**Kick-off: three-axis gantry with syringe gripper**

A builder of drug-compounding cells for hospital pharmacies needs a linear gantry that carries one syringe between vials. We supply the gantry on its table, with a feed shuttle and holders for three vials. We will build 25 a year.

**What it handles**
- 50 mL syringe: barrel 30 mm across and 115 long, flange 52 x 22 x 2.3, Luer tip (ISO 80369-7).
- Vials 32 across and 53 high. A fitted connector ends 101 above the vial's base.
- Moving the plunger is outside this project.

**Targets**
- Syringe travel: 450 mm across, 450 front to back, 175 up. The shuttle brings a vial 450 mm from the rear.
- Speed: 400 mm/s level, 80 mm/s up and down.
- Payload beyond the gripper: 1 kg.
- Push the syringe onto a vial's connector and pull it off again, with 50 N each way.
- Return unloaded to a taught vial within 0.1 mm.
- One shift a day, about 300 dockings.
- If power or air fails, neither the lift nor the syringe may fall.

**Surroundings**
- It stands in the customer's closed, interlocked glass enclosure, in a dry room, and is wiped by hand.
- Room inside: 1,200 wide, 1,400 deep, 800 high, moving parts included.
- At most 100 kg, so that a small hoist can set it in.
- Supplies: 220 V AC, 24 V DC, air at 5 bar. Drives and controller stand in a separate cabinet. All lines to it must unplug, and no motor may fit a drive of another size.

**Our means**
We are a special-machine builder with our own machining, sheet-metal and assembly shops. Regular suppliers cover castings, welding, mouldings, extrusions, heat treatment, grinding, rubber, printed parts, circuit boards and motion components.

The designer's answer:

## What the syringe asks of the axes

Docking sets the loads. I allow 3 kg for tool, syringe and payload, so the lift must give 30 + 50 = 80 N. The syringe hangs in front of its guide, so this force is also a moment on every block behind it.

Level moves are light. Reaching 400 mm/s in 0.2 s is 2 m/s². An estimated 25 kg on the long axis then needs 50 N plus friction.

A docked vial hangs 91 below the syringe's tip. To carry it from a holder over the tallest thing in its way takes 125 of lift, so the 175 asked is enough. I provide 200.

## Layout

| Choice | Taken | Alternative, and why it loses |
|---|---|---|
| Carrying the bridge | A base module at each end, 840 apart | One module with a cantilever. Its ball tracks are 57 apart and the syringe reaches 675 out, so 0.01 mm of roll becomes 0.12 mm, over the whole tolerance |
| Driving the pair | Left module only | Two motors that must stay in step. One-sided drive racks the bridge with 2 x (18 x 0.42 + 7 x 0.675) = 25 N m. Two blocks 110 apart take that as some 225 N |
| Lift | Rail fixed, carriage moves | A moving rail carries its motor along. The motor already ends 653 up, and 200 more breaks the 800 limit |
| Lift screw | Lead 2 | Lead 10 gives 90 N at rated torque, which leaves only 10 N over the 80 needed for friction and acceleration |
| Holding the syringe | Jaws on the barrel, slots round the flange | Friction alone: 2 x 90 N x 0.2 = 36 N, under the 50 N of docking |

The span follows from the tool. It reaches 108 to the right of the lift's axis. With 255 of travel from the middle and half a base cover (42), that makes 405, so 420 leaves 15.

## One kind of module, three sizes

Each axis is a hardened steel U-rail that is beam and guideway at once. A block runs inside it on recirculating balls, driven by a ball screw. The rails are 80 wide for the base, 60 for bridge and shuttle, and 50 for the lift. Servo motors sit in line without gearing.

| Axis | Motor | Speed at 3,000 rpm | Rated thrust (2πT/lead x 0.9) |
|---|---|---|---|
| Base | 200 W, 0.64 N m | 500 mm/s | 362 N |
| Bridge, shuttle | 100 W, 0.32 N m | 500 mm/s | 181 N |
| Lift | 50 W, 0.16 N m, with brake | 100 mm/s | 452 N |

A pair of angular-contact bearings fixes each screw at the motor end. The tail bearing floats.

The lift's block is the critical guide. The syringe is 0.182 m in front of its tracks, so work asks 80 x 0.182 = 15 N m and rated thrust 82. I estimate that the block bears 165. Peak thrust is three times rated and would ask 246, so the drive is limited to rated torque, and to a third of it while docking. That third is still 150 N.

## Gripping, and letting go of a vial

A bought pneumatic gripper closes two milled jaws on the barrel. Each jaw carries a slot, 3 high, for one ear of the 2.3 flange. The slots take the docking force, 25 N a side. With the air off, the syringe hangs in them, but only until the jaws drift open. Opening each jaw by 12 moves the slots clear of the flange by 2.

The three holders centre a vial but don't hold it down. The shuttle's nest does: an O-ring seals the vial and an ejector draws 0.85 bar below it. Over a 32 mm circle that is 0.085 x 804 = 68 N, against 50 N of pull. A mechanical clamp would add moving parts to the shuttle. The ring is soft (40 Shore A) and squeezed only 13%, so that a vial slides in and out with the vacuum off.

## Pieces and how 25 a year are made

| Pieces | Material | Process, and what it asks |
|---|---|---|
| Rails | 100Cr6 | Milled, tracks induction-hardened, ground; open U for the wheel |
| Blocks | 16MnCr5 | Milled, case-hardened, ground |
| Saddles, housings, end plates, bridge and tool plates, jaws | 6061-T6 | Milled; inside corners take the cutter's radius |
| Vial holders and pins | 6061-T6 | Turned |
| Beams, risers, post, gussets, covers, sensor rails | 6063-T6 | Sawn from extrusions, drilled |
| Retainers; spacers and nut rings | C45 | Milled; turned |
| Ball return caps | Acetal | Milled; scoops lift the balls from the tracks |
| Wipers; seal plates | NBR; stainless 304 | Laser-cut |
| Buffers | TPU | Cut from tube |
| Trays, connector box, lid, tube bracket | 5052-H32 | Laser-cut, bent |
| Flags, shuttle bracket; sensor brackets; carriage bracket | 304; DC01; S235 | Laser-cut, bent where needed |
| Deck | Phenolic laminate | Routed; wipes clean |
| Sensor board | FR4 | Bought from a board maker |

Eighteen gussets a machine come from one section, 450 a year. That justifies a die. No mould is needed.

Motors, screws, balls, bearings, couplings, gripper, ejector, sensors and chains are bought. They suit the 220 V, 24 V and 5 bar supplied. A slotted post, 128 high, stands on the deck.

## Getting eleven lines to the bridge

The base chain runs outside the left module and carries eleven cables and tubes. Further chains serve the carriage, the lift and the shuttle.

Everything ends at a box on the rear of the deck. Motor power plugs have three codings, one for each drive size, and encoder plugs have three more: with one for all, an encoder would fit a drive of another size. The bridge and shuttle motors share theirs, because their drives are alike. The cabinet's earth wire ends in a plug too, as a screwed stud wouldn't unplug. This plug locks and only a tool opens it; it goes in first and comes out last. The box also holds the board that feeds eight limit sensors and the jaw switch.

## Assembly and service

1. Build the table, risers and seats.
2. Lay the left base rail, bring its seats' shoulders against it and tighten them; it is the reference.
3. Load the blocks with graded balls and run them in with the screw.
4. Dowel on the bearing housings, add coupling and motor, and tighten the coupling last, through the housing's window.
5. Build the bridge on the saddles. Run it end to end, then tighten the right rail's seats, so that the bridge has drawn that rail parallel.
6. Add lift, tool, chains and cables, then teach the vials.

A motor comes off its module with four screws and one coupling clamp; its cables run unbroken to the box. Prop the lift before taking off its motor, which holds the brake.

## Check against the brief

| Target | Result |
|---|---|
| Travel 450 x 450 x 175, shuttle 450 | Met: 510 x 500 x 200, shuttle 510 |
| 400 and 80 mm/s | Met: 500 and 100 |
| Payload 1 kg | Met: 80 N with docking, 150 N available |
| Dock with 50 N | Met: 150 N available, and work asks 15 N m of a block that bears some 165 |
| Pull off with 50 N | Met in the nest by calculation (68 N), if the seal holds the full vacuum, which is to be tested; **missed** at the three holders, where the vial comes up with the syringe. Each holder needs a seal and vacuum like the nest's, switched on its own; that costs three more air lines and some height |
| 0.1 mm, unloaded | To be tested |
| 300 dockings a day | Life to be tested |
| Nothing falls | Lift met by its brake, which has to hold only 30 x 0.002/2π = 0.01 N m, against the motor's rated 0.16; syringe **missed**, as its jaws can drift open without air; both to be tested |
| 1,200 x 1,400 x 800 | Met: 1,060 x 1,224 x 720. The cabinet's plugs add some 30 in depth; the height is the lift chain's, at full lift |
| 100 kg | Met by estimate: 89 kg, to be weighed |
| Lines unplug, no motor on a wrong drive | Met: power and encoder plugs are coded by drive size, and the earth wire has a locking plug of its own; the sensor line has a plug and the air tubes push-in unions |

Weak spots, of which I accept only the low clearance:
- **Bridge twist.** The open U-rail spans 400 between its inner screws, with J = (60 x 7³ + 2 x 16 x 8.5³)/3 = 13,400 mm⁴. Docking twists it by 12,500 x 400/(4 x 80,000 x 13,400) = 0.0012 rad, or 0.3 mm at the syringe. The Luer taper must absorb this. If docking tests show that it doesn't, the rail needs a stiffening plate on its three unused middle pairs of screw holes.
- **Slack jaws.** Nothing locks them without air. About 6.5 mm of drift brings the flange onto the slots' lead-in ramps. The gripper needs springs that hold its jaws shut without air. They add to its 90 N on the barrel and work against its opening, so their force has to be worked out.
- **Torque limits.** The lift's guide depends on correct drive settings. A wrong one lets peak thrust ask 246 N m of the 165 it bears, so the controller must check the limits before the lift may move.
- **Low clearance.** The lift's fixed tail passes only 5 above the post and a vial on the shuttle.
- **Open side slots.** The modules aren't sealed, so I claim no cleanroom class. Nor is wiping by hand shown to be harmless: cleaner can reach the bearing-steel rails, so the buyer must name his, and we must test it on them.

The model below still has the gripper without springs and the plain holders. I won't release it until both are changed and the open points above are settled.

design.py (build123d, millimetres) builds the pieces and their assembly, and ends with product, the parts list, where each made piece names the folder of its shop programs. Its other words: bodies: what moves as one, the first standing still; joins: how the copies of a body hold; joints: a tree, each at 0 in the pose drawn; stops: copies that meet at the end of a range; loops: pins that close a linkage; couples: gears, screws, belts and cables; cables: drawn only; order: each copy with the way it comes from, and how far; show: about six seconds of the product at work; yearly: how many are made in a year; spec: the ratings, loads, sizes and flows of such a product; drives: what moves each axis; tools: tool points with their payload. Part 1 of 4:

FILE: design.py
"""Three-axis ball-screw gantry with a syringe gripper, on its table with feed shuttle and vial holders."""
import math
from collections import defaultdict
from functools import cache
from types import SimpleNamespace

from build123d import *


def table(**rows):
    """One set of named sizes for each column."""
    return [SimpleNamespace(**dict(zip(rows, column))) for column in zip(*rows.values())]


def grid(xs, ys, zs):
    """Every point with one of these x, y and z."""
    xs, ys, zs = (v if isinstance(v, (tuple, list)) else [v] for v in (xs, ys, zs))
    return [(x, y, z) for x in xs for y in ys for z in zs]


def pair(apart, middle=0):
    return middle - apart / 2, middle + apart / 2


UP, DOWN, RIGHT, LEFT, BACK, FRONT = (0, 0, 1), (0, 0, -1), (1, 0, 0), (-1, 0, 0), (0, 1, 0), (0, -1, 0)

# ---------------------------------------------------------------- standard sizes
PITCH = {3: 0.5, 4: 0.7, 5: 0.8, 6: 1, 8: 1.25}  # ISO 261
CLEAR = {3: 3.4, 4: 4.5, 5: 5.5, 6: 6.6, 8: 9}  # ISO 273 medium
SINK = {3: 6.2, 4: 8, 5: 10, 6: 11}  # counterbores
CAP_HEAD = {3: (5.5, 3, 2.5), 4: (7, 4, 3), 5: (8.5, 5, 4), 6: (10, 6, 5), 8: (13, 8, 6)}  # ISO 4762: across, high, key
BUTTON_HEAD = {3: (5.7, 1.65, 2), 4: (7.6, 2.2, 2.5), 5: (9.5, 2.75, 3), 6: (10.5, 3.3, 4), 8: (14, 4.4, 5)}  # ISO 7380
STOP_NUT = {3: (5.5, 4), 4: (7, 5)}  # ISO 10511: flats, high
DOWEL, DOWEL_LENGTH, DOWEL_DEPTH, DOWEL_SLIP = 4, 12, 6, 4.03  # ISO 2338; both holes are reamed
RAIL_DOWEL, RAIL_DOWEL_LENGTH, RAIL_DOWEL_DEPTH, RAIL_DOWEL_SLIP = 3, 10, 5, 3.02
LEAD_IN = 0.5

# ---------------------------------------------------------------- linear modules
# A module's x runs from the tail end of its rail to the motor, its z up from the rail's underside.
BASE, BRIDGE, LIFT = MODULES = table(
    length=(740, 690, 285), width=(80, 60, 50), rail_top=(30, 23, 18), datum_band=(8, 6, 3),
    channel=(58, 42, 35), floor=(10, 7, 5), axis=(29, 21, 16),  # inside of the rail
    foot_screw=(6, 5, 4), foot_rows=(46, 28, 25), foot_pitch=(100, 100, 80), foot_first=(70, 45, 55), foot_count=(7, 7, 3), foot_grip=(6, 4, 2.5), foot_length=(16, 12, 10),
    track_z=(21, 15.5, 10.5), track=(4.76, 3.97, 3.97), ball_count=(18, 15, 14),  # to half a circuit, graded to fill the track without play
    turn_radius=(4.6, 3.7, 3.7), passage=(5.1, 4.3, 4.3), nose=(4, 3, 3), nose_length=(11, 8.4, 8.4),  # ball return
    block=(76, 52, 46), block_top=(45, 33, 26), block_pattern=(46, 30, 25), block_thread=(9, 7.5, 6.5),
    cap=(9, 7, 7), cap_length=(16, 12, 12), cap_thread=(7, 5, 5), nipple_z=(29, 22.5, 16),
    saddle=(106, 86, 76), saddle_top=(62.5, 48, 40), saddle_grip=(5, 4, 5), saddle_length=(12, 10, 10), lip_slot=(6.5, 5.7, 4),
    wing_rows=(95, 74, 60), wing_pitch=(46, 30, 30), wing_thread=(13, 10, 8),
    cover=(84, 60, 47), cover_top=(57, 44, 37), lip_z=(38.5, 30, 25), cover_rows=(73, 24, 24), cover_lap=(16, 15, 12),
    end=(13, 11, 10), end_screw=(4, 3, 3), end_rows=(71, 52, 42), end_z=((4.5, 22), (4, 17), (4, 13.5)),
    end_grip=(8, 7, 7), end_length=(16, 12, 12), end_thread=(10, 7, 7),
    screw=(15, 12, 8), lead=(10, 10, 2), nut=(28, 21, 15), nut_length=(48, 36, 30), nut_screw=(5, 4, 3), nut_screw_length=(12, 8, 8),
    ring=(30, 22, 16), ring_pitch=(2, 1, 1), ring_length=(12, 7, 7),  # the threaded ring that clamps the nut
    fixed=((10, 26, 8), (8, 22, 7), (6, 17, 6)), fixed_type=("7000", "708", "706"),  # ISO 15: bore, outside, width
    tail=((8, 19, 6), (6, 15, 5), (5, 13, 4)), tail_type=("698", "696", "695"), tail_port=(18, 12, 11),
    circlip=((7.6, 0.8), (5.7, 0.7), (4.8, 0.6)),  # DIN 471: groove, thickness
    lock=((1, 16, 8), (1, 14, 6.5), (0.75, 12, 5)), journal=(8, 6, 5),  # lock nut: pitch, flats, height
    buffer=(26, 21, 16), buffer_out=(7, 48, 5.5),
    housing=(87, 62, 60), bearing_wall=(24, 19, 15), motor_wall=(11, 9, 9), housing_length=(30, 25, 20),
    window=(42, 38, 29), waist=(60, 45, 35), waist_top=(60, 24, 20.5), side_window=(20, 10, 8), side_window_z=(29, 32, 27.5),
    coupling=((32, 40, 12), (20, 26, 8), (20, 26, 8)),  # across, long, depth of each shaft
    watts=(200, 100, 50), torque=(0.64, 0.32, 0.16), brake=(False, False, True), motor=(105, 115, 112), motor_grams=(950, 560, 580),
)
FLANGE_60, FLANGE_40 = table(  # servo flanges of 60 and 40
    side=(60, 40), pilot=(50, 30), circle=(70, 46), screw=(5, 4), screw_length=(16, 12), ear=(7, 6),
    shaft=(14, 8), shaft_length=(30, 25), adapter=(10, 9), spigot=(38, 24), inner_circle=(50, 33), inner_screw=(4, 3), inner_grip=(3, 3), inner_length=(10, 8),
)
GAP = 1  # between what slides and what stands
RELIEF = 0.5  # the rail's sides stand back from its datum band
COVER_WALL, COVER_LIP, COVER_EDGE, COVER_SCREW_IN = 2, 1.5, 1.2, 4.5
WIPER, RETAINER, BUFFER_SEAT, SPIGOT, PILOT_DEPTH, NUT_DIMPLE = 1.5, 5, 2.5, 2, 3, 1.5
TAIL_SEAT, TAIL_FLOAT, BUFFER_SQUEEZE = 3, 0.5, 0.6
BEARING_NIP = 0.3  # the fixed pair stands out of its seat, so that the retainer clamps it
GREASE_WAY, NIPPLE_THREAD = (2.8, 0.8), 8
ARCH, ARCH_CONTACT = 0.52, 45  # gothic arch: radius of each flank as a share of the ball, and its contact angle
SCOOP_PLAY, SCOOP_ROOT, NOSE_PLAY = 0.15, 1.25, 0.04
WIPER_PAD, WIPER_SQUEEZE, WIPER_PRESS, SEAL_PLATE = 5.6, 0.2, 0.15, 0.61
RING_SUNK, RING_SLOT, RING_CHAMFER, KEYWAY_RUN = 0.5, (3, 1.5), 0.7, 2
SHOULDER = 2.5  # height of the edges that the rails' datum bands lie against
WINDOW_RADIUS, POCKET_RADIUS, FLOOR_RADIUS = 5, 3.5, 0.75
WING_POCKET = (9, 17, 1)
ENCODER, BRAKE, OUTLET, ROTOR = 25, 31, (20, 14, 8), (12, 38)
for m, flange in zip(MODULES, (FLANGE_60, FLANGE_40, FLANGE_40)):
    m.flange = flange
    m.side = m.width / 2 - RELIEF
    m.roof = m.cover_top - COVER_WALL
    m.head = min(m.side, m.cover / 2 - COVER_LIP - 0.2)
    m.block_side = m.channel / 2 - GAP
    m.track_y = m.channel / 2 - GAP / 2
    m.turn_y = m.track_y - m.turn_radius
    m.return_y = m.turn_y - m.turn_radius
    m.pad_face = m.cap + WIPER - WIPER_SQUEEZE
    m.nut_face = m.block / 2 - RING_SUNK - m.ring_length
    m.stations = [m.foot_first + k * m.foot_pitch for k in range(m.foot_count)]
    m.coupling_x = m.housing + flange.adapter - flange.shaft_length + m.coupling[2] - m.coupling[1]

# Limit sensors: x along the module, y out from the sensor rail's face, z from the middle of its slot.
BASE.sensor_z, BRIDGE.sensor_z, LIFT.sensor_z = 22, 18, 14
SENSOR_RAIL, SENSOR_RAIL_FLOOR, SENSOR_RAIL_LIP, SENSOR_SLOT, SENSOR_RAIL_PASS, SENSOR_RAIL_END = (6, 11), 1.8, 1.2, 6.4, 6, 16
SENSOR_SHEET, SENSOR_SHELF, SENSOR_SIDES, SENSOR_ENDS, SENSOR_TOP, SENSOR_TAB = 1.52, -8, (3.4, 17.4), (-22, 13), 4, 3.2
SENSOR_SCREWS = grid(9.5, (8, 14.2), SENSOR_SHELF + SENSOR_TAB)
SENSOR_CLAMP, SENSOR_BEAM, SENSOR_FORK, LAMP, LAMP_AT = 9, 8.1, -2.5, 4, (0, 13.7, SENSOR_TOP)
SQUARE_NUT = (5.5, 5.5, 1.8)  # DIN 562 M3
FLAG_SHEET, FLAG_PITCH, FLAG_RISE, FLAG_DROP, SHORT_BLADE, LONG_BLADE = 1.21, 15, 15, 16, (-6, 6), (-20, 24)
OVERRUN = 1  # from the ends of a range to where the flag trips the sensors

# ---------------------------------------------------------------- table and risers
PROFILE_40, PROFILE_30 = table(  # slot 8 profiles, 40 x 80 and 30 x 60
    cell=(40, 30), mouth=(8.2, 8.2), lip=(4.3, 2.5), room=(20, 16.5), depth=(12.2, 9), core=(6.8, 5), corner=(3, 2), void=(5.5, 0),
    screw=(8, 6), nut=((13.8, 22, 7.3), (11.5, 16, 4)),
)
SPAN = 840
DECK_Z, DECK, TABLE_Y = PROFILE_40.cell, 13, (-160, 1060)
DECK_WIDTH = SPAN - 2 * PROFILE_40.cell
BEARER, BEARER_Y, BEARER_BOLTS, DECK_SCREWS_X = (40, 14), (-130, 445, 915), 20, (-340, 0, 340)
RISER, RISER_Y = 132, (233, 633)
GUSSET_LEG, GUSSET_WALL, GUSSET_WEB, GUSSET_HOLE, GUSSET_WIDTH, POST_GUSSET_WIDTH = 60, 6, 37, 46, 78, 56
GUSSET_PORT, GUSSET_PORT_AT = (8.4, 4.2, 2.4), 16.5  # screw channel inside the web: outside, bore, mouth
RISER_PLATE = (140, 150, 8)
SEAT, SEAT_SCREWS, SEAT_STEP = (136, 22, 12), 120, (15, 6)
PLATE_Z = DECK_Z + RISER
BASE_Z = PLATE_Z + RISER_PLATE[2] + SEAT[2]
POST, POST_AT, POST_CAP = 128, (260, 372), 4

# ---------------------------------------------------------------- bridge and lift
BRIDGE_Y, BLOCK_PITCH = 247, 110
FOOT, FOOT_PAD, FOOT_ARM, FOOT_REACH, FOOT_RADIUS = 15, (130, 190), 96, 260, 12
FOOT_Z = BASE_Z + BASE.saddle_top
FOOT_TOP = FOOT_Z + FOOT
FOOT_GRIP, PLATE_GRIP = 8.5, 4.5  # under sunk heads
UPRIGHT, UPRIGHT_HEIGHT, UPRIGHT_SLOPE, UPRIGHT_SCREWS = 20, 120, 100, (-240, -150, -60, 30)
UPRIGHT_POCKETS, UPRIGHT_POCKET_Z, UPRIGHT_POCKET = ((-208, -132), (-108, -42)), (26, 110), 14
UPRIGHT_DOWELS, LEDGE, LEDGE_X = (-215, 5), 4, (-250, -80)
FOOT_POCKET_X, FOOT_POCKET_Y, FOOT_POCKET = (-250, -80), (14, 40), 8
BRIDGE_Z = FOOT_TOP + 74
BRIDGE_FACE = BRIDGE_Y - UPRIGHT / 2
CABLE_CLIP, CABLE_CLIP_AT = (10, 7, 6), (103, BRIDGE_FACE - 4, BRIDGE_Z + BRIDGE.width / 2)
LIFT_X, TOOL_Z = -104, 236
LIFT_Z, SADDLE_RISE = 187, 3  # the lift's tail passes 5 over the post and over a vial on the shuttle
CROSS_PLATE, CROSS_TONGUE = (58, 127, 10), 46
LIFT_FACE = BRIDGE_FACE - BRIDGE.saddle_top - CROSS_PLATE[2]
SHUTTLE_X, SHUTTLE_TAIL, SHUTTLE_Y = -293, -60, 470
STROKE_60 = 510
RANGES = {
    "Y": (-120, 380),
    "X": pair(STROKE_60, -LIFT_X),  # even on its buffers the carriage keeps the tool off both base modules
    "Z": (-13, 187),
    "shuttle": pair(STROKE_60, SHUTTLE_TAIL + BRIDGE.length / 2 - SHUTTLE_Y),
}

# ---------------------------------------------------------------- tool: from the syringe's axis, at the gripper's middle height
SYRINGE_Y = -13
TOOL_BACK = LIFT_FACE - LIFT.saddle_top - SYRINGE_Y
TOOL_PLATE, TOOL_EAR_TOP = 10, 60
GRIPPER, GRIPPER_FACE, GRIPPER_SCREWS = (136, 38, 48), 38, (76, 62)
GUIDE, GUIDE_DEPTH, RACK, SLIDER, SLIDER_X, JAW_STROKE = 25, 7, 5, 36, 35, 12
SWITCH, SWITCH_X, SWITCH_Y, TUBE = (22, 4, 4), -25, 48, 4
PORT_Y, PORT_PITCH, ELBOW = 54, 25, (21, 16)
SHELF, SHELF_X, SHELF_Y, SHELF_NECK, SHELF_SCREWS, SHELF_GRIP = 15, (-78, 66), (40, 110), 46, 28, 10
HEEL, HEEL_Z, HEEL_SCREWS_Z = 20, -9, (-2, 32)  # the shelf's foot on the tool plate
JAW_X, JAW_Y, JAW_HEIGHT, JAW_SCREWS, JAW_GRIP = (13, 54), (24, 34), 44, (25, 20), 5.5
FINGER, FINGER_TIP, FINGER_OUT, PAD_OUT, PAD_FRONT, PAD_TOP = 7, -11, 22, 29, 6, 30
CATCH_X, CATCH_Y, CATCH_SEAT, CATCH_LID, CATCH_SLOT, CATCH_REACH = (16, 43), (-14, 34), 8.5, 4.76, 3, (28, 12)
FINGER_BEVEL, JAW_HOLE_AT = 4, (50, 29, JAW_HEIGHT / 2)
RAMP, RAMP_ANGLE, RAMP_END, CATCH_FLARE = 2, 30, 9.5, (8, 5)  # lead-ins of the slot for the syringe's flange
RAMP_RUN = RAMP / math.tan(math.radians(RAMP_ANGLE))
CATCH_SCREWS, CATCH_LID_SCREW = grid(23, (18, 28), 0), (34, -7, 0)
TUBE_BRACKET_X, TUBE_BRACKET_Y, TUBE_BRACKET_Z, TUBE_BRACKET_LIP, TUBE_BRACKET_SCREWS = 107, (78, 120), -15, 6, (84, 104)
BARREL, BORE, BARREL_LENGTH, BARREL_FLANGE, LUER = 30, 26.4, 115, (52, 22, 2.3), (4, 10)  # 50 mL, ISO 80369-7 tip
PISTON, PISTON_Z, PLUNGER_OUT, PLUNGER_STUD, THUMB = 11, 9, 29, (12, 6), (34, 1.8)

# ---------------------------------------------------------------- vials and shuttle
VIAL_PITCH, VIAL, VIAL_HEIGHT, VIAL_NECK = 95, 32, 53, 20  # ISO 8362 neck
HOLDER, HOLDER_HEIGHT, HOLDER_SEAT, HOLDER_GRIP, HOLDER_TURNS, SPIKE_TURNS = 60, 15, 8, 3.5, (35, 15, 45), (-20, 138, 0)
VIAL_SEAT, FUNNEL, FUNNEL_ANGLE = VIAL + 0.5, 39, 60
FUNNEL_DEPTH = (FUNNEL - VIAL_SEAT) / 2 / math.tan(math.radians(FUNNEL_ANGLE / 2))
PIN, PIN_HEIGHT, PIN_TIP, PIN_CIRCLE, PIN_SHANK, PIN_DEPTH = 7.8, 38, (3, 9), 48, 6.5, 10
PIN_PRESSED = PIN_SHANK + 0.03
SPIKE, VALVE, WING, FILTER = 20, 28, 14, (24, 5, 14)
SHUTTLE_PLATE, EJECTOR, EJECTOR_X, EJECTOR_SCREWS, EJECTOR_PORT, EJECTOR_FLUTES = (86, 60, 10), (42, 42, 64), 10, 28, 12, 26
NEST, NEST_AT, NEST_DEPTH, NEST_SCREWS, NEST_PORT = (46, 46, 30), (67, 25), 17, 36, -24
NEST_SEAL, NEST_GROOVE, VACUUM = (31, 3), (37.2, 3.8), 0.85  # O-ring, squeezed 13% by the vial; bar
NEST_SEAL_SHORE = 40  # soft, so that a dry vial slides in and out on the Luer taper and only the vacuum locks it

# ---------------------------------------------------------------- energy chains
# A chain's x runs from its fixed pin toward the bend, its z from the fixed run to the moving run.
Y_CHAIN, X_CHAIN, Z_CHAIN, SHUTTLE_CHAIN = CHAINS = table(
    name=("Base chain", "Bridge chain", "Lift chain", "Shuttle chain"), joint=("Y", "X", "Z", "shuttle"),
    fixed_on=("frame", "bridge", "carriage", "frame"), moves_with=("bridge", "carriage", "lift", "shuttle"),
    pitch=(46, 46, 46, 30), height=(35, 35, 35, 19), inside=(56, 38, 25, 16), width=(70, 54, 41, 26), bar=((19, 3.5),) * 3 + ((11, 2),),
    links=(11, 17, 11, 16), rise=(108, 153, 150, 78), sag=(0, 6, 0, 0), most=(52, 40, 40, 48),
    lead=(155, 13, -167, 180), sense=(-1, 1, 1, 1),  # the moving pin's x, and how it follows the joint
    screw=(4, 4, 4, 3), screw_rows=(40, 24, 14, 8), screw_x=(34, 34, 34, 22),
)
TRAY_SHEET, TRAY_LIP, BRACKET_SHEET, CARRIAGE_SHEET, COMB = 1.9, 16, 3.04, 4.76, (3, 7)
Y_CHAIN.plane = Plane((-SPAN / 2 - 107, 305, PLATE_Z + Y_CHAIN.height / 2), FRONT, UP)
X_CHAIN.plane = Plane((-79, BRIDGE_Y + 55, FOOT_TOP + TRAY_SHEET + X_CHAIN.height / 2), RIGHT, UP)
Z_CHAIN.plane = Plane((LIFT_X - 72, SYRINGE_Y + TOOL_BACK - TOOL_PLATE - Z_CHAIN.height / 2 + Z_CHAIN.rise, 482), UP, FRONT)
SHUTTLE_CHAIN.plane = Plane((SHUTTLE_X - 70, 300, DECK_Z + SHUTTLE_CHAIN.height / 2), BACK, UP)
for c in CHAINS:  # where the end links' screws enter what carries them
    c.fixed_screws = [c.plane.from_local_coords(p) for p in grid(-c.screw_x, pair(c.screw_rows), -c.height / 2)]
    c.moving_screws = [c.plane.from_local_coords(p) for p in grid(c.lead - c.screw_x, pair(c.screw_rows), c.rise - c.height / 2)]
BASE_TRAY_X, BASE_TRAY_Y, BASE_TRAY_SCREW_X = (-SPAN / 2 - 149, -SPAN / 2 - 46), (100, 700), -58
BRIDGE_TRAY_X, BRIDGE_TRAY_Y, BRIDGE_TRAY_SCREWS = (-400, 440), (12, 88), grid((-70, -30), 20, FOOT)
CHAIN_ARM_X, CHAIN_ARM_Y, CHAIN_ARM_TAB, CHAIN_ARM_SCREWS = (-143, -67), (-80, 70), (-15, 40), grid((-50, -28), 55, FOOT)
CHAIN_ARM = Y_CHAIN.moving_screws[0].Z - FOOT_TOP
CARRIAGE_BRACKET_WIDTH, CARRIAGE_BRACKET_SCREWS, CARRIAGE_ARM, CARRIAGE_TAB = 36, 20, 28, 40
CARRIAGE_BRACKET_Z = X_CHAIN.moving_screws[0].Z - CARRIAGE_SHEET

# ---------------------------------------------------------------- connector box
BOX_AT, BOX, BOX_FOOT, BOX_SCREWS = (-255, 1005), (180, 90, 64), 16, grid(pair(160), 0, 0)
LID_SHEET, LID_SCREWS = 1.52, grid(pair(BOX[0] + 22), pair(60), 0)
SOCKET, SOCKETS = 12, grid((-72, -50, -28, -6), -BOX[1] / 2, (46, 22))  # M12 x 1, IEC 61076-2
PLUG, UNION, PANEL_PLAY, PANEL_NUT, GLAND_NUT = 44, 12, 0.4, (15, 3), (30, 3.5)
BULKHEADS = grid((16, 38), -BOX[1] / 2, 46) + grid(16, -BOX[1] / 2, 22)
GLAND, GLAND_AT = 25, (66, -BOX[1] / 2, 34)
GLAND_WAYS = grid((-3.6, 0, 3.6), (-3.6, 0, 3.6), 0)
LUG, BOX_EARTHS, LID_EARTH = (0.8, 18, 5), grid(79, BOX[1] / 2, (52, 36, 20)), (BOX[0] / 2 + RELIEF + LID_SHEET, -10, 36)
TOOTHED_WASHER = (4.3, 8, 0.5)  # DIN 6798 A
FRAME_EARTH = ((PROFILE_40.cell - SPAN) / 2, 1048, DECK_Z)
INLETS, AIR_INLETS = ([(x, -y, z) for x, y, z in spots] for spots in (SOCKETS, BULKHEADS))
SENSOR_INLET = (60, BOX[1] / 2, 46)
BOARD, BOARD_AT, BOARD_HOLES, STANDOFF = (90, 56, 1.6), (40, 0), grid(pair(82), pair(48), 0), 8
BOARD_PLUGS = grid((-28, -14, 0, 14, 28), -14, 0) + grid((-28, -14, 0, 14), 0, 0)
BOARD_HEADER = (4, 21)

# ---------------------------------------------------------------- drives and harness
MOTOR_RPM, SCREW_EFFICIENCY, GRIP_FORCE = 3000, 0.9, 90
MOTOR_TURNS = {"Y": 0, "X": 90, "Z": 180, "shuttle": 0}  # where the cable outlets point
RAIL_STATIONS = {"Y": (1, 2, 5, 6), "X": (0, 1, 5, 6), "Z": (1, 2), "shuttle": (0, 2, 4, 6)}  # the holes that find a seat
ELBOW_TURNS = (0, 45)
FLANGE_Z = PAD_TOP + CATCH_SEAT - CATCH_SLOT
DOCK_Z, MEET_Y = -10.9, 270
NEST_DOCK_Z = DOCK_Z + BRIDGE.saddle_top - NEST_DEPTH - HOLDER_HEIGHT + HOLDER_SEAT
MOTOR_CABLE, SENSOR_LEAD, EARTH_WIRE, CHAIN_CAMBER, SHOW_RATE = 6, 2.6, 3.6, 2, 10
LANES = {"air": (-25, -20.5), "jaw switch": -16.5, "Z sensors": (-9.5, -13), "Z motor": (3, -4), "X sensors": (8.5, 12), "X motor": (17.5, 24.5)}  # across the base chain


# ================================================================ features
STANDING, HANGING = (Align.CENTER, Align.CENTER, Align.MIN), (Align.CENTER, Align.CENTER, Align.MAX)
CUT = Mode.SUBTRACT


def slab(xs, ys, zs, mode=Mode.ADD, radius=0, along=Axis.Z):
    """A block between two x, two y and two z, with its edges along one axis rounded."""
    spans = [sorted(v) for v in (xs, ys, zs)]
    block = Solid.make_box(*(high - low for low, high in spans), Plane([low for low, _ in spans]))
    add(block.fillet(radius, block.edges().filter_by(along)) if radius else block, mode=mode)


def outline(plane, corners):
    """A sketch through corners (u, v) or (u, v, radius)."""
    with BuildSketch(plane) as sketch:
        with BuildLine():
            Polyline(*[corner[:2] for corner in corners], close=True)
        make_face()
        for u, v, radius in (corner for corner in corners if len(corner) == 3):
            fillet(sketch.vertices().sort_by_distance((u, v, 0))[0], radius)
    return sketch.sketch


def mirrored(half):
    """The corners of a symmetric outline, from those of its right half."""
    return half + [(-u, *rest) for u, *rest in reversed(half)]


def prism(plane, corners, length, mode=Mode.ADD):
    extrude(outline(plane, corners), length, dir=plane.z_dir, mode=mode)


def turned(corners, axis=Axis.Z, mode=Mode.ADD):
    """Revolves (radius, z) about Z, or (x, radius) about X."""
    revolve(outline(Plane.XZ, corners), axis, mode=mode)


def boss(spots, out, d, height):
    with Locations(*[Plane(spot, z_dir=out) for spot in spots]):
        Cylinder(d / 2, height, align=STANDING)


def hexagon(plane, flats, height, mode=Mode.ADD):
    with BuildSketch(plane) as sketch:
        RegularPolygon(flats / 2, 6, major_radius=False)
    extrude(sketch.sketch, height, mode=mode)


def hole(spots, out, d, depth):
    """Holes into the face that looks toward out."""
    with Locations(*[Plane(spot, z_dir=out) for spot in spots]):
        Cylinder(d / 2, depth, align=HANGING, mode=CUT)


def tapped(spots, out, size, depth, spare=3):
    """Blind threads, with the tap drill some pitches deeper."""
    hole(spots, out, size, depth)
    hole(spots, out, round(size - PITCH[size], 1), depth + spare * PITCH[size])


def sunk(spots, out, size, through, grip):
    """Counterbored screw holes that leave grip under the head."""
    hole(spots, out, CLEAR[size], through)
    hole(spots, out, SINK[size], through - grip)


def seat(spot, out, d, depth):
    """A bore with a lead-in."""
    hole([spot], out, d, depth)
    with Locations(Plane(spot, z_dir=out)):
        Cone(d / 2, d / 2 + LEAD_IN, LEAD_IN, align=HANGING, mode=CUT)


def folded(fold, xs):
    """Bent sheet along x. fold: its thickness and the corners (y, z) of its middle; the inside radius is one thickness."""
    thickness, middle = fold
    points = [Vector(p) for p in middle]
    ways = [(b - a).normalized() for a, b in zip(points, points[1:])]
    sides = {1: [], -1: []}
    for point, before, after in zip(points, ways[:1] + ways, ways + ways[-1:]):
        turn = round(before.cross(after).Z)
        across = Vector(UP).cross(before + after if turn else after) * (thickness / 2)
        for side, corners in sides.items():
            corner = point + across * side
            corners.append((corner.X, corner.Y, thickness * (1 if turn == side else 2)) if turn else (corner.X, corner.Y))
    prism(Plane.YZ.offset(xs[0]), sides[1] + sides[-1][::-1], xs[1] - xs[0])


def shifted(spots, by):
    return [Vector(spot) + Vector(by) for spot in spots]


def seen_from(origin, spots):
    return shifted(spots, -Vector(origin))


# ================================================================ hole patterns of the modules
def end_spots(m, x):
    return grid(x, pair(m.end_rows), m.end_z)


def rail_dowel_spots(m, x):
    return grid(x, pair(m.channel - 8), m.floor / 2)


def block_spots(m, z):
    return grid(pair(m.block_pattern), pair(m.block_pattern), z)


def wing_spots(m, z):
    return grid(pair(m.wing_pitch), pair(m.wing_rows), z)


def dowel_spots(m, z):
    return grid(0, pair(m.wing_rows), z)


def cap_spots(m, x):
    return grid(x, pair(m.block_pattern), m.block_top - 4)


def nipple_spot(m, x):
    return x, m.block_pattern / 2, m.nipple_z


def retainer_spots(m, x):
    return grid(x, pair(m.fixed[1] + 8), pair(m.screw + 3, m.axis))


def flange_spots(circle, x, z=0):
    return grid(x, pair(circle / math.sqrt(2)), pair(circle / math.sqrt(2), z))


def cover_spots(m, z):
    return grid((COVER_SCREW_IN - m.end, m.length + m.cover_lap - COVER_SCREW_IN), pair(m.cover_rows), z)


def sensor_rail_xs(m):
    return SENSOR_RAIL_END, m.length / 2, m.length - SENSOR_RAIL_END


def end_section(m):
    """Across an end plate or housing: as wide as the rail below, inside the cover above."""
    step = [(m.side, m.rail_top), (m.head, m.rail_top)] if m.head < m.side else []
    return mirrored([(m.side, 0), *step, (m.head, m.roof)])


# ================================================================ made pieces of the modules
def ball_tracks(m, start, length):
    """Gothic arches: each ball touches two flanks of the rail and two of the block."""
    radius = ARCH * m.track
    with BuildSketch(mode=Mode.PRIVATE) as arch:
        Rectangle(2 * radius, 2 * radius)
        for flank in PolarLocations(radius - m.track / 2, 4, ARCH_CONTACT).local_locations:
            with Locations(flank):
                Circle(radius, mode=Mode.INTERSECT)
    for y in pair(2 * m.track_y):
        extrude(Plane.YZ.offset(start) * Pos(y, m.track_z) * arch.sketch, length, dir=RIGHT, mode=CUT)


def make_rail(m):
    with BuildPart() as rail:
        half = [(m.width / 2, 0), (m.width / 2, m.datum_band), (m.side, m.datum_band), (m.side, m.rail_top), (m.channel / 2, m.rail_top), (m.channel / 2, m.floor, FLOOR_RADIUS)]
        prism(Plane.YZ, mirrored(half), m.length)
        ball_tracks(m, 0, m.length)
        for side in (1, -1):
            tapped(grid(sensor_rail_xs(m), side * m.side, m.sensor_z), (0, side, 0), 3, 4, spare=2)
        sunk(grid(m.stations, pair(m.foot_rows), m.floor), UP, m.foot_screw, m.floor, m.foot_grip)
        for x, out in ((0, LEFT), (m.length, RIGHT)):
            tapped(end_spots(m, x), out, m.end_screw, m.end_thread)
            hole(rail_dowel_spots(m, x), out, RAIL_DOWEL, RAIL_DOWEL_DEPTH + 1)
    return rail.part


def make_block(m):
    end = m.block / 2
    with BuildPart() as block:
        slab(pair(m.block), pair(2 * m.block_side), (m.floor + GAP, m.block_top))
        for x, y, z in grid(pair(m.block), pair(2 * m.turn_y), m.track_z):  # half-round noses: the inside of each ball turn, and the cap's pilots
            with BuildSketch(Plane.YZ.offset(x)):
                with Locations((y, z)):
                    SlotOverall(m.nose_length, m.nose, rotation=90)
                    Rectangle(m.nose, m.nose_length, align=(Align.MAX, Align.CENTER), mode=CUT)
            revolve(axis=Axis((x, y, z), DOWN if x > 0 else UP), revolution_arc=180)
        ball_tracks(m, -end, m.block)
        hole(grid(end, pair(2 * m.return_y), m.track_z), RIGHT, m.passage, m.block)
        hole([(end, 0, m.axis)], RIGHT, m.screw + 2, m.block)
        hole([(end, 0, m.axis)], RIGHT, m.nut, end - m.nut_face + m.nut_length)
        seat((end, 0, m.axis), RIGHT, m.ring, end - m.nut_face + 2 * m.ring_pitch)
        hole([(0, m.block_side, m.axis)], BACK, m.nut_screw, m.block_side)
        tapped(block_spots(m, m.block_top), UP, m.foot_screw, m.block_thread)
        tapped(cap_spots(m, end), RIGHT, 3, m.cap_thread, spare=2)
        tapped(cap_spots(m, -end), LEFT, 3, m.cap_thread, spare=2)
    return block.part


def make_nut_ring(m):
    """Clamps the ball nut on the floor of its seat with 5 kN, over three times the drive's peak thrust."""
    wide, deep = RING_SLOT
    with BuildPart() as ring:
        Cylinder(m.ring / 2, m.ring_length, align=STANDING)
        chamfer(ring.edges().filter_by(GeomType.CIRCLE), RING_CHAMFER * m.ring_pitch)
        Hole((m.screw + 1) / 2)
        slab(pair(m.ring), pair(wide), (m.ring_length - deep, m.ring_length), CUT)  # for a tube wrench
    return ring.part


def pad_zs(m):
    """The pads of a cap reach from its grease port to its top."""
    return m.nipple_z - WIPER_PAD / 2, m.block_top - RELIEF


def make_return_cap(m):
    (wide, deep), port = GREASE_WAY, nipple_spot(m, m.pad_face)
    low, high = m.floor + GAP - RELIEF, m.block_top - RELIEF
    with BuildPart() as cap:
        with BuildSketch(Plane.YZ) as section:
            with Locations((0, (low + high) / 2)):
                RectangleRounded(2 * m.block_side, high - low, 1)
            with Locations(*[(y, m.track_z) for y in pair(2 * m.track_y)]):  # scoops reach into the rail's tracks and lift the balls out
                Circle(m.track / 2 - SCOOP_PLAY)
            fillet([v for v in section.vertices() if abs(abs(v.X) - m.block_side) < 0.01 and abs(v.Y - m.track_z) < m.track / 2], SCOOP_ROOT)
        extrude(amount=m.cap)
        for y in pair(m.block_pattern):  # pads pass through the wiper, so that screws and nipple clamp no rubber
            slab((m.cap, m.pad_face), pair(WIPER_PAD, y), pad_zs(m), radius=2, along=Axis.X)
        for y in pair(2 * m.turn_y):  # the balls' turn from track to return passage, round the block's nose
            with BuildSketch(Plane.YZ):
                with Locations((y, m.track_z)):
                    SlotCenterToCenter(2 * m.turn_radius, m.passage)
                    Rectangle(m.cap, m.passage, align=(Align.MAX, Align.CENTER), mode=CUT)
            revolve(axis=Axis((0, y, 0), UP), mode=CUT)
            with BuildSketch(Plane.YZ):
                with Locations((y, m.track_z)):
                    SlotOverall(m.nose_length + NOSE_PLAY, m.nose + NOSE_PLAY, rotation=90)
            extrude(amount=m.nose / 2 + RELIEF, mode=CUT)
        hole([(m.cap, 0, m.axis)], RIGHT, m.screw + 1, m.cap)
        hole(cap_spots(m, m.pad_face), RIGHT, CLEAR[3], m.pad_face)
        slab((0, deep), pair(wide, m.return_y), (m.track_z, m.nipple_z), CUT)  # grease to the balls
        slab((0, deep), (0, port[1]), pair(wide, m.nipple_z), CUT)  # and to the screw
        hole([port], RIGHT, 3, m.pad_face)
    return cap.part


def make_wiper(m):
    """Its tongues press on the tracks, its bore on the screw."""
    with BuildPart() as wiper:
        slab((0, WIPER), pair(m.channel), (m.floor, m.block_top - RELIEF), radius=1, along=Axis.X)
        boss(grid(0, pair(2 * m.track_y), m.track_z), RIGHT, m.track + 2 * WIPER_PRESS, WIPER)
        hole([(WIPER, 0, m.axis)], RIGHT, m.screw - 2 * WIPER_PRESS, WIPER)
        for y in pair(m.block_pattern):
            slab((0, WIPER), pair(WIPER_PAD, y), (pad_zs(m)[0], 2 * m.block_top), CUT, 2, Axis.X)
    return wiper.part


def make_seal_plate(m):
    """Backs the wiper, and bears on the pads of the cap."""
    with BuildPart() as plate:
        slab((0, SEAL_PLATE), pair(2 * m.block_side - 1), (m.floor + GAP, m.block_top - RELIEF), radius=2, along=Axis.X)
        hole([(0, 0, m.axis)], LEFT, m.screw + 3, SEAL_PLATE)
        hole(cap_spots(m, 0) + [nipple_spot(m, 0)], LEFT, CLEAR[3], SEAL_PLATE)
    return plate.part


def make_saddle(m):
    back, under, web = m.roof - 1.5, max(m.rail_top + GAP, m.sensor_z + SENSOR_RAIL[1] / 2 + RELIEF), m.lip_z - GAP
    hug, inner, outer, wing = m.block_side + 0.2, m.cover / 2 + GAP - m.lip_slot, m.cover / 2 + GAP, m.saddle / 2
    with BuildPart() as saddle:
        half = [(hug, m.block_top), (hug, under), (wing, under), (wing, m.saddle_top), (outer, m.saddle_top), (outer, web), (inner, web), (inner, back)]
        prism(Plane.YZ.offset(-m.block / 2), mirrored(half), m.block)
        slab(pair(m.block), (-hug, -m.block_side), (under, m.block_top))  # this side lies against the block
        sunk(block_spots(m, back), UP, m.foot_screw, back - m.block_top, m.saddle_grip)
        tapped(wing_spots(m, m.saddle_top), UP, m.foot_screw, m.wing_thread)
        hole(dowel_spots(m, m.saddle_top), UP, DOWEL, DOWEL_DEPTH + 1)
        for side in (1, -1):
            tapped(grid(pair(FLAG_PITCH), side * wing, m.sensor_z + FLAG_RISE), (0, side, 0), 3, 5.6, spare=2)
            for x in pair(m.wing_pitch) if m is BASE else ():
                wide, high, deep = WING_POCKET
                slab(pair(wide, x), (side * wing, side * (wing - deep)), (under + 3, under + 3 + high), CUT, 2, Axis.Y)
    return saddle.part


def make_end_plate(m):
    with BuildPart() as plate:
        prism(Plane.YZ.offset(-m.end), end_section(m), m.end)
        seat((-m.end, 0, m.axis), LEFT, m.tail_port, m.end)
        seat((-BUFFER_SEAT, 0, m.axis), RIGHT, m.tail[1], m.tail[2] + 2 * TAIL_FLOAT)  # H7: the bearing slides between lip and buffer
        seat((0, 0, m.axis), RIGHT, m.buffer, BUFFER_SEAT)
        hole(end_spots(m, 0), RIGHT, CLEAR[m.end_screw], m.end)
        hole(rail_dowel_spots(m, 0), RIGHT, RAIL_DOWEL_SLIP, RAIL_DOWEL_DEPTH + 1)
        notch = CAP_HEAD[m.end_screw][0] / 2 + RELIEF
        low, high = m.end_z
        for side in (1, -1):  # open seats for the screw heads
            for zs in ((-m.end, low + notch), pair(2 * notch, high)):
                slab((-m.end, -m.end_grip), (side * (m.end_rows / 2 - notch), side * m.width), zs, CUT, notch - 0.25, Axis.X)
        tapped(cover_spots(m, m.roof)[:2], UP, 3, 7)
    return plate.part


def make_motor_housing(m):
    f, room = m.flange, (m.bearing_wall, m.housing - m.motor_wall)
    with BuildPart() as housing:
        prism(Plane.YZ, end_section(m), m.housing)
        slab(room, pair(m.window), (0, m.roof), CUT, WINDOW_RADIUS)
        for side in (1, -1):  # the waist lets a driver reach the rail screws
            slab((m.bearing_wall, 2 * m.housing), (side * m.waist / 2, side * m.width), (-m.roof, m.waist_top), CUT, POCKET_RADIUS, Axis.Y)
        slab((room[0] + 7, room[1] - 7), pair(m.width), pair(m.side_window, m.side_window_z), CUT, POCKET_RADIUS, Axis.Y)
        seat((0, 0, m.axis), LEFT, m.fixed[1], 2 * m.fixed[2] - BEARING_NIP)
        hole([(0, 0, m.axis)], LEFT, m.fixed[1] - 4, m.bearing_wall)
        seat((m.housing, 0, m.axis), RIGHT, f.spigot, m.motor_wall + WINDOW_RADIUS)
        hole(end_spots(m, 0), LEFT, CLEAR[m.end_screw], m.bearing_wall)
        hole(rail_dowel_spots(m, 0), LEFT, RAIL_DOWEL_SLIP, RAIL_DOWEL_DEPTH + 1)
        tapped(retainer_spots(m, 0), LEFT, 3, 6)
        tapped(flange_spots(f.inner_circle, m.housing, m.axis), RIGHT, f.inner_screw, 2 * f.inner_screw, spare=2)
        tapped(shifted(cover_spots(m, m.roof)[2:], (-m.length, 0, 0)), UP, 3, 7)
    return housing.part


def make_retainer(m):
    with BuildPart() as retainer:
        slab((-RETAINER, 0), pair(m.fixed[1] + 16), pair(m.fixed[1] + 4, m.axis), radius=3, along=Axis.X)
        hole([(0, 0, m.axis)], RIGHT, m.screw + 3, RETAINER)
        seat((-RETAINER, 0, m.axis), LEFT, m.buffer, BUFFER_SEAT)
        hole(retainer_spots(m, 0), RIGHT, CLEAR[3], RETAINER)
    return retainer.part


def spacer_sizes(m):
    """Bore, outside and length of the ring between the fixed bearings and the locknut."""
    return m.fixed[0] + 0.2, m.fixed[0] + 3.5, m.bearing_wall + GAP + BEARING_NIP - 2 * m.fixed[2]


def make_spacer(m):
    bore, outside, length = spacer_sizes(m)
    with BuildPart() as spacer:
        Cylinder(outside / 2, length, align=STANDING)
        Hole(bore / 2)
    return spacer.part


def make_buffer(m):
    with BuildPart() as buffer:
        Cylinder((m.buffer + BUFFER_SQUEEZE) / 2, BUFFER_SEAT + m.buffer_out, align=STANDING)
        Hole((m.screw + 2) / 2)
    return buffer.part


def make_motor_adapter(f):
    with BuildPart() as adapter:
        slab((0, f.adapter), pair(f.side), pair(f.side), radius=2, along=Axis.X)
        boss([(0, 0, 0)], LEFT, f.spigot - 0.05, SPIGOT)
        hole([(f.adapter, 0, 0)], RIGHT, f.shaft + 8, f.adapter + SPIGOT)
        hole([(f.adapter, 0, 0)], RIGHT, f.pilot, PILOT_DEPTH)
        sunk(flange_spots(f.inner_circle, f.adapter), RIGHT, f.inner_screw, f.adapter, f.inner_grip)
        hole(flange_spots(f.circle, f.adapter), RIGHT, f.screw, f.adapter)
    return adapter.part


def make_cover(m, guide=False):
    """The guide module has an end plate at both ends, and so a shorter cover."""
    side, lap = m.cover / 2, m.end if guide else m.cover_lap
    with BuildPart() as cover:
        half = [(side - COVER_LIP, m.roof), (side - COVER_LIP, m.lip_z), (side, m.lip_z), (side, m.cover_top - COVER_EDGE), (side - COVER_EDGE, m.cover_top)]
        prism(Plane.YZ.offset(-m.end), mirrored(half), m.end + m.length + lap)
        hole(grid((COVER_SCREW_IN - m.end, m.length + lap - COVER_SCREW_IN), pair(m.cover_rows), m.cover_top), UP, CLEAR[3], COVER_WALL)
    return cover.part


def make_sensor_rail(m):
    deep, high = SENSOR_RAIL
    with BuildPart() as rail:
        slab((GAP, m.length - GAP), (-deep, 0), pair(high), radius=0.5, along=Axis.X)
        slab((0, m.length), (SENSOR_RAIL_FLOOR - deep, -SENSOR_RAIL_LIP), pair(SENSOR_SLOT), CUT)
        slab((0, m.length), (-SENSOR_RAIL_LIP, 0), pair(3.6), CUT)
        hole(grid(sensor_rail_xs(m), 0, 0), BACK, CLEAR[3], deep)
        hole(grid(sensor_rail_xs(m), 0, 0), BACK, SENSOR_RAIL_PASS, SENSOR_RAIL_LIP)
    return rail.part


SENSOR_FOLD = SENSOR_SHEET, [(SENSOR_SIDES[1] + 1, SENSOR_SHELF - SENSOR_SHEET / 2), (SENSOR_SHEET / 2, SENSOR_SHELF - SENSOR_SHEET / 2), (SENSOR_SHEET / 2, SENSOR_TOP)]


def make_sensor_bracket():
    with BuildPart() as bracket:
        folded(SENSOR_FOLD, (-7, SENSOR_ENDS[1] + 1))
        hole([(SENSOR_CLAMP, 0, 0)], FRONT, CLEAR[3], SENSOR_SHEET)
        hole(SENSOR_SCREWS, UP, CLEAR[3], SENSOR_TAB + SENSOR_SHEET)
    return bracket.part


def make_flag(blade):
    head = FLAG_PITCH / 2 + 5
    with BuildPart() as flag:
        slab((min(-head, blade[0]), max(head, blade[1])), pair(10), (0, FLAG_SHEET), radius=2)
        slab(blade, (-FLAG_DROP, 0), (0, FLAG_SHEET), radius=1)
        hole(grid(pair(FLAG_PITCH), 0, 0), DOWN, CLEAR[3], FLAG_SHEET)
    return flag.part


# ================================================================ table, risers and post
def profile_section(p):
    """A profile of two cells with six slots, long way along x."""
    half, shoulder = p.cell / 2, p.cell / 2 - p.lip
    slot = mirrored([(p.mouth / 2, half), (p.mouth / 2, shoulder), (p.room / 2, shoulder), (p.room / 2, p.room / 2 + 2), (half - p.depth - 2, half - p.depth)])
    with BuildSketch() as section:
        RectangleRounded(2 * p.cell, p.cell, p.corner)
        with Locations(*[Pos(side * half, 0) * Rot(Z=angle) for side in (1, -1) for angle in (0, 180, -90 * side)]):
            Polygon(*reversed(slot), align=None, mode=CUT)
        with GridLocations(p.cell, 0, 2, 1):
            Circle(p.core / 2, mode=CUT)
        neck, belly = half - p.room / 2 - 2.5, p.depth
        Polygon(*mirrored([(neck, 2.5 - half), (neck, neck + 2 - half), (belly, belly + 2 - half), (belly, half - belly - 2), (neck, half - neck - 2), (neck, half - 2.5)]), align=None, mode=CUT)
        if p.void:
            with GridLocations(2 * p.cell - p.void - 5, p.cell - p.void - 5, 2, 2):
                RectangleRounded(p.void, p.void, 1, mode=CUT)
    return section.sketch


def make_table_beam():
    with BuildPart() as beam:
        extrude(Plane.XZ.offset(-TABLE_Y[1]) * profile_section(PROFILE_40), TABLE_Y[1] - TABLE_Y[0], dir=FRONT)
        bolts, p = [(PROFILE_40.cell, y, 0) for middle in BEARER_Y for y in pair(BEARER_BOLTS, middle)], PROFILE_40
        sunk(bolts, RIGHT, 6, 2 * p.cell, 2 * p.cell - p.lip)  # the heads pass the lips and bear on the slot's floor
    return beam.part


def make_deck_bearer():
    with BuildPart() as bearer:
        slab(pair(DECK_WIDTH), pair(BEARER[0]), pair(BEARER[1]), radius=1, along=Axis.X)
        for side in (1, -1):
            tapped(grid(side * DECK_WIDTH / 2, pair(BEARER_BOLTS), 0), (side, 0, 0), 6, 15)
        hole(grid(DECK_SCREWS_X, 0, BEARER[1] / 2), UP, CLEAR[4], BEARER[1])
    return bearer.part


POST_FEET = shifted(grid(pair(PROFILE_30.cell + 2 * GUSSET_HOLE), pair(PROFILE_30.cell), DECK_Z), POST_AT)
HOLDERS = grid([LIFT_X + k * VIAL_PITCH for k in (-1, 0, 1)], SYRINGE_Y, DECK_Z)


def make_deck():
    box = (*BOX_AT, DECK_Z)
    with BuildPart() as deck:
        slab(pair(DECK_WIDTH - 1), TABLE_Y, (DECK_Z - DECK, DECK_Z), radius=2)
        tapped(grid(DECK_SCREWS_X, BEARER_Y, DECK_Z - DECK), DOWN, 4, 9.1, spare=1.6)
        hole(grid(pair(BRIDGE.foot_rows, SHUTTLE_X), [SHUTTLE_TAIL + x for x in BRIDGE.stations[::2]], DECK_Z) + HOLDERS, UP, 5, DECK)
        hole(POST_FEET, UP, 6, DECK)
        hole(SHUTTLE_CHAIN.fixed_screws, UP, SHUTTLE_CHAIN.screw, DECK)
        hole(shifted(BOX_SCREWS + LID_SCREWS, box), UP, 4, DECK)
        hole(shifted(shifted(BOARD_HOLES, BOARD_AT), box), UP, CLEAR[4], DECK)
    return deck.part


def make_riser():
    with BuildPart() as riser:
        extrude(profile_section(PROFILE_40), RISER, dir=UP)
    return riser.part


def make_gusset(p, width):
    """The corner lies on the x axis, the legs along y and z."""
    wall, web = GUSSET_WALL, GUSSET_WEB
    with BuildPart() as gusset:
        start = Plane.YZ.offset(-width / 2)
        prism(start, [(0, 0), (GUSSET_LEG, 0), (GUSSET_LEG, wall, 1), (web, wall), (wall, web), (wall, GUSSET_LEG, 1), (0, GUSSET_LEG)], width)
        prism(start, [(wall, wall, 1.5), (web - wall, wall, 1.5), (wall, web - wall, 1.5)], width, CUT)
        outside, bore, mouth = GUSSET_PORT
        with BuildSketch(start):
            with Locations((GUSSET_PORT_AT, GUSSET_PORT_AT)):
                Circle(outside / 2)
                Circle(bore / 2, mode=CUT)
                Rectangle(outside, mouth, rotation=45, align=(Align.MAX, Align.CENTER), mode=CUT)
        extrude(amount=width)
        hole(grid(pair(p.cell), GUSSET_HOLE, wall), UP, CLEAR[p.screw], wall)
        hole(grid(pair(p.cell), wall, GUSSET_HOLE), BACK, CLEAR[p.screw], wall)
    return gusset.part


TRAY_SPOTS = grid(BASE_TRAY_SCREW_X, pair(44), RISER_PLATE[2])


def make_riser_plate():
    wide, long, thick = RISER_PLATE
    with BuildPart() as plate:
        slab(pair(wide), pair(long), (0, thick), radius=2)
        hole(grid(pair(PROFILE_40.cell), pair(PROFILE_40.cell + 2 * GUSSET_HOLE), thick), UP, 8, thick)
        hole(grid(pair(SEAT_SCREWS), pair(BASE.foot_pitch), thick), UP, 6, thick)
        hole(TRAY_SPOTS, UP, CLEAR[4], thick)
    return plate.part


def make_module_seat():
    long, wide, thick = SEAT
    with BuildPart() as bar:
        slab(pair(long), pair(wide), (0, thick), radius=2)
        slab((-BASE.width / 2 - LEDGE, -BASE.width / 2), pair(wide), (thick, thick + SHOULDER))
        for side in (1, -1):  # steps keep the screw heads under the tool's way
            slab((side * (long / 2 - SEAT_STEP[0]), side * long / 2), pair(wide), (thick - SEAT_STEP[1], thick), CUT)
        hole(grid(pair(SEAT_SCREWS), 0, thick), UP, CLEAR[6], thick)
        hole(grid(pair(BASE.foot_rows), 0, thick), UP, BASE.foot_screw, thick)
    return bar.part


def make_post():
    with BuildPart() as post:
        extrude(profile_section(PROFILE_30), POST, dir=UP)
    return post.part


# ================================================================ bridge and carriage
def foot_spots(y, z):
    return grid(pair(BASE.wing_rows), pair(BASE.wing_pitch, y), z)


def make_foot_plate(side):
    """side: 1 at the right, -1 at the left. The origin lies over the base module's axis."""
    out, pad, arm = FOOT_PAD[0] / 2, FOOT_PAD[1] / 2, FOOT_ARM / 2
    front, rear = pair(BLOCK_PITCH)
    with BuildPart() as foot:
        half = [(out, pad, 1), (-out, pad, 1), (-out, arm, FOOT_RADIUS), (-FOOT_REACH, arm, 1)]
        prism(Plane.XY, half + [(x, -y, radius) for x, y, radius in reversed(half)], FOOT)
        for way in (1, -1):
            slab(FOOT_POCKET_X, [way * y for y in FOOT_POCKET_Y], (0, FOOT_POCKET), CUT, 7)
        hole(foot_spots(front, FOOT), UP, CLEAR[6], FOOT)
        sunk(foot_spots(rear, FOOT), UP, 6, FOOT, FOOT_GRIP)
        hole(grid(pair(BASE.wing_rows), front, FOOT), UP, DOWEL_SLIP, FOOT)
        sunk(grid(UPRIGHT_SCREWS, 0, 0), DOWN, 6, FOOT, FOOT_GRIP)
        hole(grid(UPRIGHT_DOWELS, 0, FOOT), UP, DOWEL_SLIP, FOOT)
        tapped(BRIDGE_TRAY_SCREWS, UP, 4, 8)
        if side < 0:
            mirror(about=Plane.YZ, mode=Mode.REPLACE)
            hole(CHAIN_ARM_SCREWS, UP, 5, FOOT)
    return foot.part

def make_upright(side):
    out = FOOT_PAD[0] / 2
    with BuildPart() as upright:
        corners = [(-FOOT_REACH, 0), (out, 0), (out, UPRIGHT_HEIGHT - UPRIGHT_SLOPE), (out - UPRIGHT_SLOPE, UPRIGHT_HEIGHT), (-FOOT_REACH, UPRIGHT_HEIGHT)]
        prism(Plane.XZ.offset(-UPRIGHT / 2), corners, UPRIGHT)
        for xs in UPRIGHT_POCKETS:
            slab(xs, (UPRIGHT / 2 - UPRIGHT_POCKET, UPRIGHT / 2), UPRIGHT_POCKET_Z, CUT, 8, Axis.Y)
        rail_side = BRIDGE_Z - FOOT_TOP - BRIDGE.width / 2
        slab(LEDGE_X, (-UPRIGHT / 2 - SHOULDER, -UPRIGHT / 2), (rail_side - LEDGE, rail_side))  # the bridge rail lies on this ledge
        tapped(grid(UPRIGHT_SCREWS, 0, 0), DOWN, 6, 14)
        hole(grid(UPRIGHT_DOWELS, 0, 0), DOWN, DOWEL, DOWEL_DEPTH + 1)
        xs = [(BRIDGE.length - SPAN) / 2 - x for x in BRIDGE.stations[:2]]
        tapped(grid(xs, -UPRIGHT / 2, pair(BRIDGE.foot_rows, BRIDGE_Z - FOOT_TOP)), FRONT, BRIDGE.foot_screw, 10)
        if side < 0:
            mirror(about=Plane.YZ, mode=Mode.REPLACE)
    return upright.part


def make_cross_plate():
    """Joins the bridge saddle to the lift rail: y up, z toward the front."""
    wide, high, thick = CROSS_PLATE
    top = CARRIAGE_BRACKET_Z - BRIDGE_Z
    with BuildPart() as plate:
        prism(Plane.XY, mirrored([(wide / 2, -high / 2, 1), (wide / 2, high / 2), (CROSS_TONGUE / 2, high / 2, 5), (CROSS_TONGUE / 2, top)]), thick)
        slab((LIFT.width / 2, wide / 2), (GAP - high / 2, high / 2), (thick, thick + SHOULDER))  # sets the lift rail plumb
        sunk(wing_spots(BRIDGE, thick), UP, BRIDGE.foot_screw, thick, PLATE_GRIP)
        hole(dowel_spots(BRIDGE, thick), UP, DOWEL_SLIP, thick)
        hole(grid(pair(LIFT.foot_rows), [LIFT_Z + x - BRIDGE_Z for x in LIFT.stations[1:]], thick), UP, LIFT.foot_screw, thick)
        tapped(grid(pair(CARRIAGE_BRACKET_SCREWS), top, thick / 2), BACK, 4, 9)
    return plate.part


CARRIAGE_BRACKET_AT = (LIFT_X, LIFT_FACE + CROSS_PLATE[2] / 2, CARRIAGE_BRACKET_Z)
LIFT_CHAIN_SPOTS = seen_from(CARRIAGE_BRACKET_AT, Z_CHAIN.fixed_screws)
CARRIAGE_FOLD = CARRIAGE_SHEET, [(LIFT_CHAIN_SPOTS[0].Y + y, z) for y, z in ((CARRIAGE_ARM, CARRIAGE_SHEET / 2), (CARRIAGE_SHEET / 2, CARRIAGE_SHEET / 2), (CARRIAGE_SHEET / 2, CARRIAGE_TAB))]


def make_carriage_bracket():
    """Takes the moving end of the bridge chain and the fixed end of the lift chain."""
    tab = pair(Z_CHAIN.width, Z_CHAIN.plane.origin.X - LIFT_X)
    arm = CARRIAGE_FOLD[1][0][0]
    back = X_CHAIN.plane.origin.Y + X_CHAIN.width / 2 - CARRIAGE_BRACKET_AT[1]
    with BuildPart() as bracket:
        folded(CARRIAGE_FOLD, tab)
        slab((tab[1], 0), (LIFT_CHAIN_SPOTS[0].Y + 3 * CARRIAGE_SHEET, arm), (0, CARRIAGE_SHEET))
        slab(pair(CARRIAGE_BRACKET_WIDTH), (RELIEF - CROSS_PLATE[2] / 2, back), (0, CARRIAGE_SHEET), radius=2)
        hole(grid(pair(CARRIAGE_BRACKET_SCREWS), 0, CARRIAGE_SHEET) + seen_from(CARRIAGE_BRACKET_AT, X_CHAIN.moving_screws), UP, CLEAR[4], CARRIAGE_SHEET)
        hole(LIFT_CHAIN_SPOTS, FRONT, CLEAR[4], CARRIAGE_SHEET)
    return bracket.part


def make_chain_arm():
    (outer, inner), (front, back), (tip, root) = CHAIN_ARM_X, CHAIN_ARM_Y, CHAIN_ARM_TAB
    with BuildPart() as arm:
        prism(Plane.XY, [(outer, front, 2), (inner, front, 2), (inner, root, 7), (tip, root, 2), (tip, back, 2), (outer, back, 2)], CHAIN_ARM)
        slab((outer + 7, inner - 7), (front + 24, back - 7), (0, CHAIN_ARM - 4), CUT, 7)
        sunk(shifted(CHAIN_ARM_SCREWS, (0, 0, CHAIN_ARM - FOOT)), UP, 5, CHAIN_ARM, PLATE_GRIP)
        hole(seen_from((-SPAN / 2, BRIDGE_Y, FOOT_TOP), Y_CHAIN.moving_screws), UP, Y_CHAIN.screw, CHAIN_ARM)
    return arm.part


BASE_TRAY_PLANE = Plane((0, 0, PLATE_Z - TRAY_SHEET), BACK, UP)
BASE_TRAY_FOLD = TRAY_SHEET, [(-BASE_TRAY_X[1], TRAY_SHEET / 2), (-BASE_TRAY_X[0], TRAY_SHEET / 2), (-BASE_TRAY_X[0], TRAY_LIP)]
BRIDGE_TRAY_FOLD = TRAY_SHEET, [(BRIDGE_TRAY_Y[0], TRAY_SHEET / 2), (BRIDGE_TRAY_Y[1], TRAY_SHEET / 2), (BRIDGE_TRAY_Y[1], TRAY_LIP)]
BASE_TRAY_SPOTS = [spot for y in RISER_Y for spot in shifted(TRAY_SPOTS, (-SPAN / 2, y, PLATE_Z - RISER_PLATE[2]))]
BRIDGE_TRAY_SPOTS = [(side * (SPAN / 2 + x), y, TRAY_SHEET) for side in (1, -1) for x, y, _ in BRIDGE_TRAY_SCREWS]


def make_base_tray():
    with BuildPart() as tray:
        folded(BASE_TRAY_FOLD, BASE_TRAY_Y)
        hole([BASE_TRAY_PLANE.to_local_coords(spot) for spot in BASE_TRAY_SPOTS + Y_CHAIN.fixed_screws], UP, CLEAR[4], TRAY_SHEET)
        hole(grid([y for middle in RISER_Y for y in pair(BASE.foot_pitch, middle)], (SPAN + SEAT_SCREWS) / 2, TRAY_SHEET), UP, CLEAR[8], TRAY_SHEET)  # for the tips of the seats' screws
    return tray.part


def make_bridge_tray():
    with BuildPart() as tray:
        folded(BRIDGE_TRAY_FOLD, BRIDGE_TRAY_X)
        hole(BRIDGE_TRAY_SPOTS + seen_from((0, BRIDGE_Y, FOOT_TOP), X_CHAIN.fixed_screws), UP, CLEAR[4], TRAY_SHEET)
    return tray.part


# ================================================================ tool
TOOL_AT = (LIFT_X, SYRINGE_Y, TOOL_Z)
TOOL_TOP = GRIPPER[2] / 2
HEEL_SPOTS = grid(pair(SHELF_SCREWS), TOOL_BACK - TOOL_PLATE, HEEL_SCREWS_Z)
HEEL_DOWELS = grid(pair(SHELF_SCREWS), TOOL_BACK - TOOL_PLATE, sum(HEEL_SCREWS_Z) / 2)
GRIPPER_SPOTS = grid(pair(GRIPPER_SCREWS[0]), GRIPPER_SCREWS[1], TOOL_TOP)
TUBE_BRACKET_SPOTS = grid(SHELF_X[1], TUBE_BRACKET_SCREWS, TOOL_TOP + SHELF / 2)
TUBE_WEB = SHELF_X[1] + FLAG_SHEET / 2
TUBE_FOLD = FLAG_SHEET, [(-TUBE_WEB, TOOL_TOP + SHELF - GAP), (-TUBE_WEB, TUBE_BRACKET_Z), (-TUBE_BRACKET_X, TUBE_BRACKET_Z), (-TUBE_BRACKET_X, TUBE_BRACKET_Z - TUBE_BRACKET_LIP)]
PORTS = grid(GRIPPER[0] / 2, PORT_Y, pair(PORT_PITCH))


def jaw_spots(side, y):
    return grid(pair(JAW_SCREWS[0], side * SLIDER_X), y, pair(JAW_SCREWS[1]))


def make_tool_plate():
    far, near = pair(Z_CHAIN.width, Z_CHAIN.plane.origin.X - LIFT_X)
    side, face = LIFT.saddle / 2, TOOL_BACK - TOOL_PLATE
    with BuildPart() as plate:
        corners = [(side, -TOOL_TOP, 2), (side, TOOL_TOP + SHELF, 2), (near, TOOL_TOP + SHELF, 7), (near, TOOL_EAR_TOP, 2), (far, TOOL_EAR_TOP, 2), (far, 0, 2), (-side, -TOOL_TOP, 2)]
        prism(Plane.XZ.offset(-TOOL_BACK), corners, TOOL_PLATE)
        sunk(grid(pair(LIFT.wing_rows), face, pair(LIFT.wing_pitch, SADDLE_RISE)), FRONT, LIFT.foot_screw, TOOL_PLATE, JAW_GRIP)
        hole(grid(pair(LIFT.wing_rows), face, SADDLE_RISE) + HEEL_DOWELS, FRONT, DOWEL_SLIP, TOOL_PLATE)
        hole(seen_from(TOOL_AT, Z_CHAIN.moving_screws), FRONT, Z_CHAIN.screw, TOOL_PLATE)
        sunk(shifted(HEEL_SPOTS, (0, TOOL_PLATE, 0)), BACK, 5, TOOL_PLATE, PLATE_GRIP)
    return plate.part


def make_tool_shelf():
    """The lift's peak thrust at the syringe asks 2.5 kN of a screw in the heel; an M5 yields at 6.4."""
    (left, right), (front, back), neck, face = SHELF_X, SHELF_Y, SHELF_NECK / 2, TOOL_BACK - TOOL_PLATE
    with BuildPart() as shelf:
        corners = [(left, front, 1), (right, front, 1), (right, back, 1), (neck, back, 10), (neck, face), (-neck, face), (-neck, back - 6, 10), (left, back - 6, 1)]
        prism(Plane.XY.offset(TOOL_TOP), corners, SHELF)
        slab(pair(SHELF_NECK), (face - HEEL, face), (HEEL_Z, TOOL_TOP))
        sunk(shifted(GRIPPER_SPOTS, (0, 0, SHELF)), UP, 5, SHELF, SHELF_GRIP)
        tapped(HEEL_SPOTS, BACK, 5, 13)
        hole(HEEL_DOWELS, BACK, DOWEL, DOWEL_DEPTH + 1)
        tapped(TUBE_BRACKET_SPOTS, RIGHT, 4, 10)
    return shelf.part
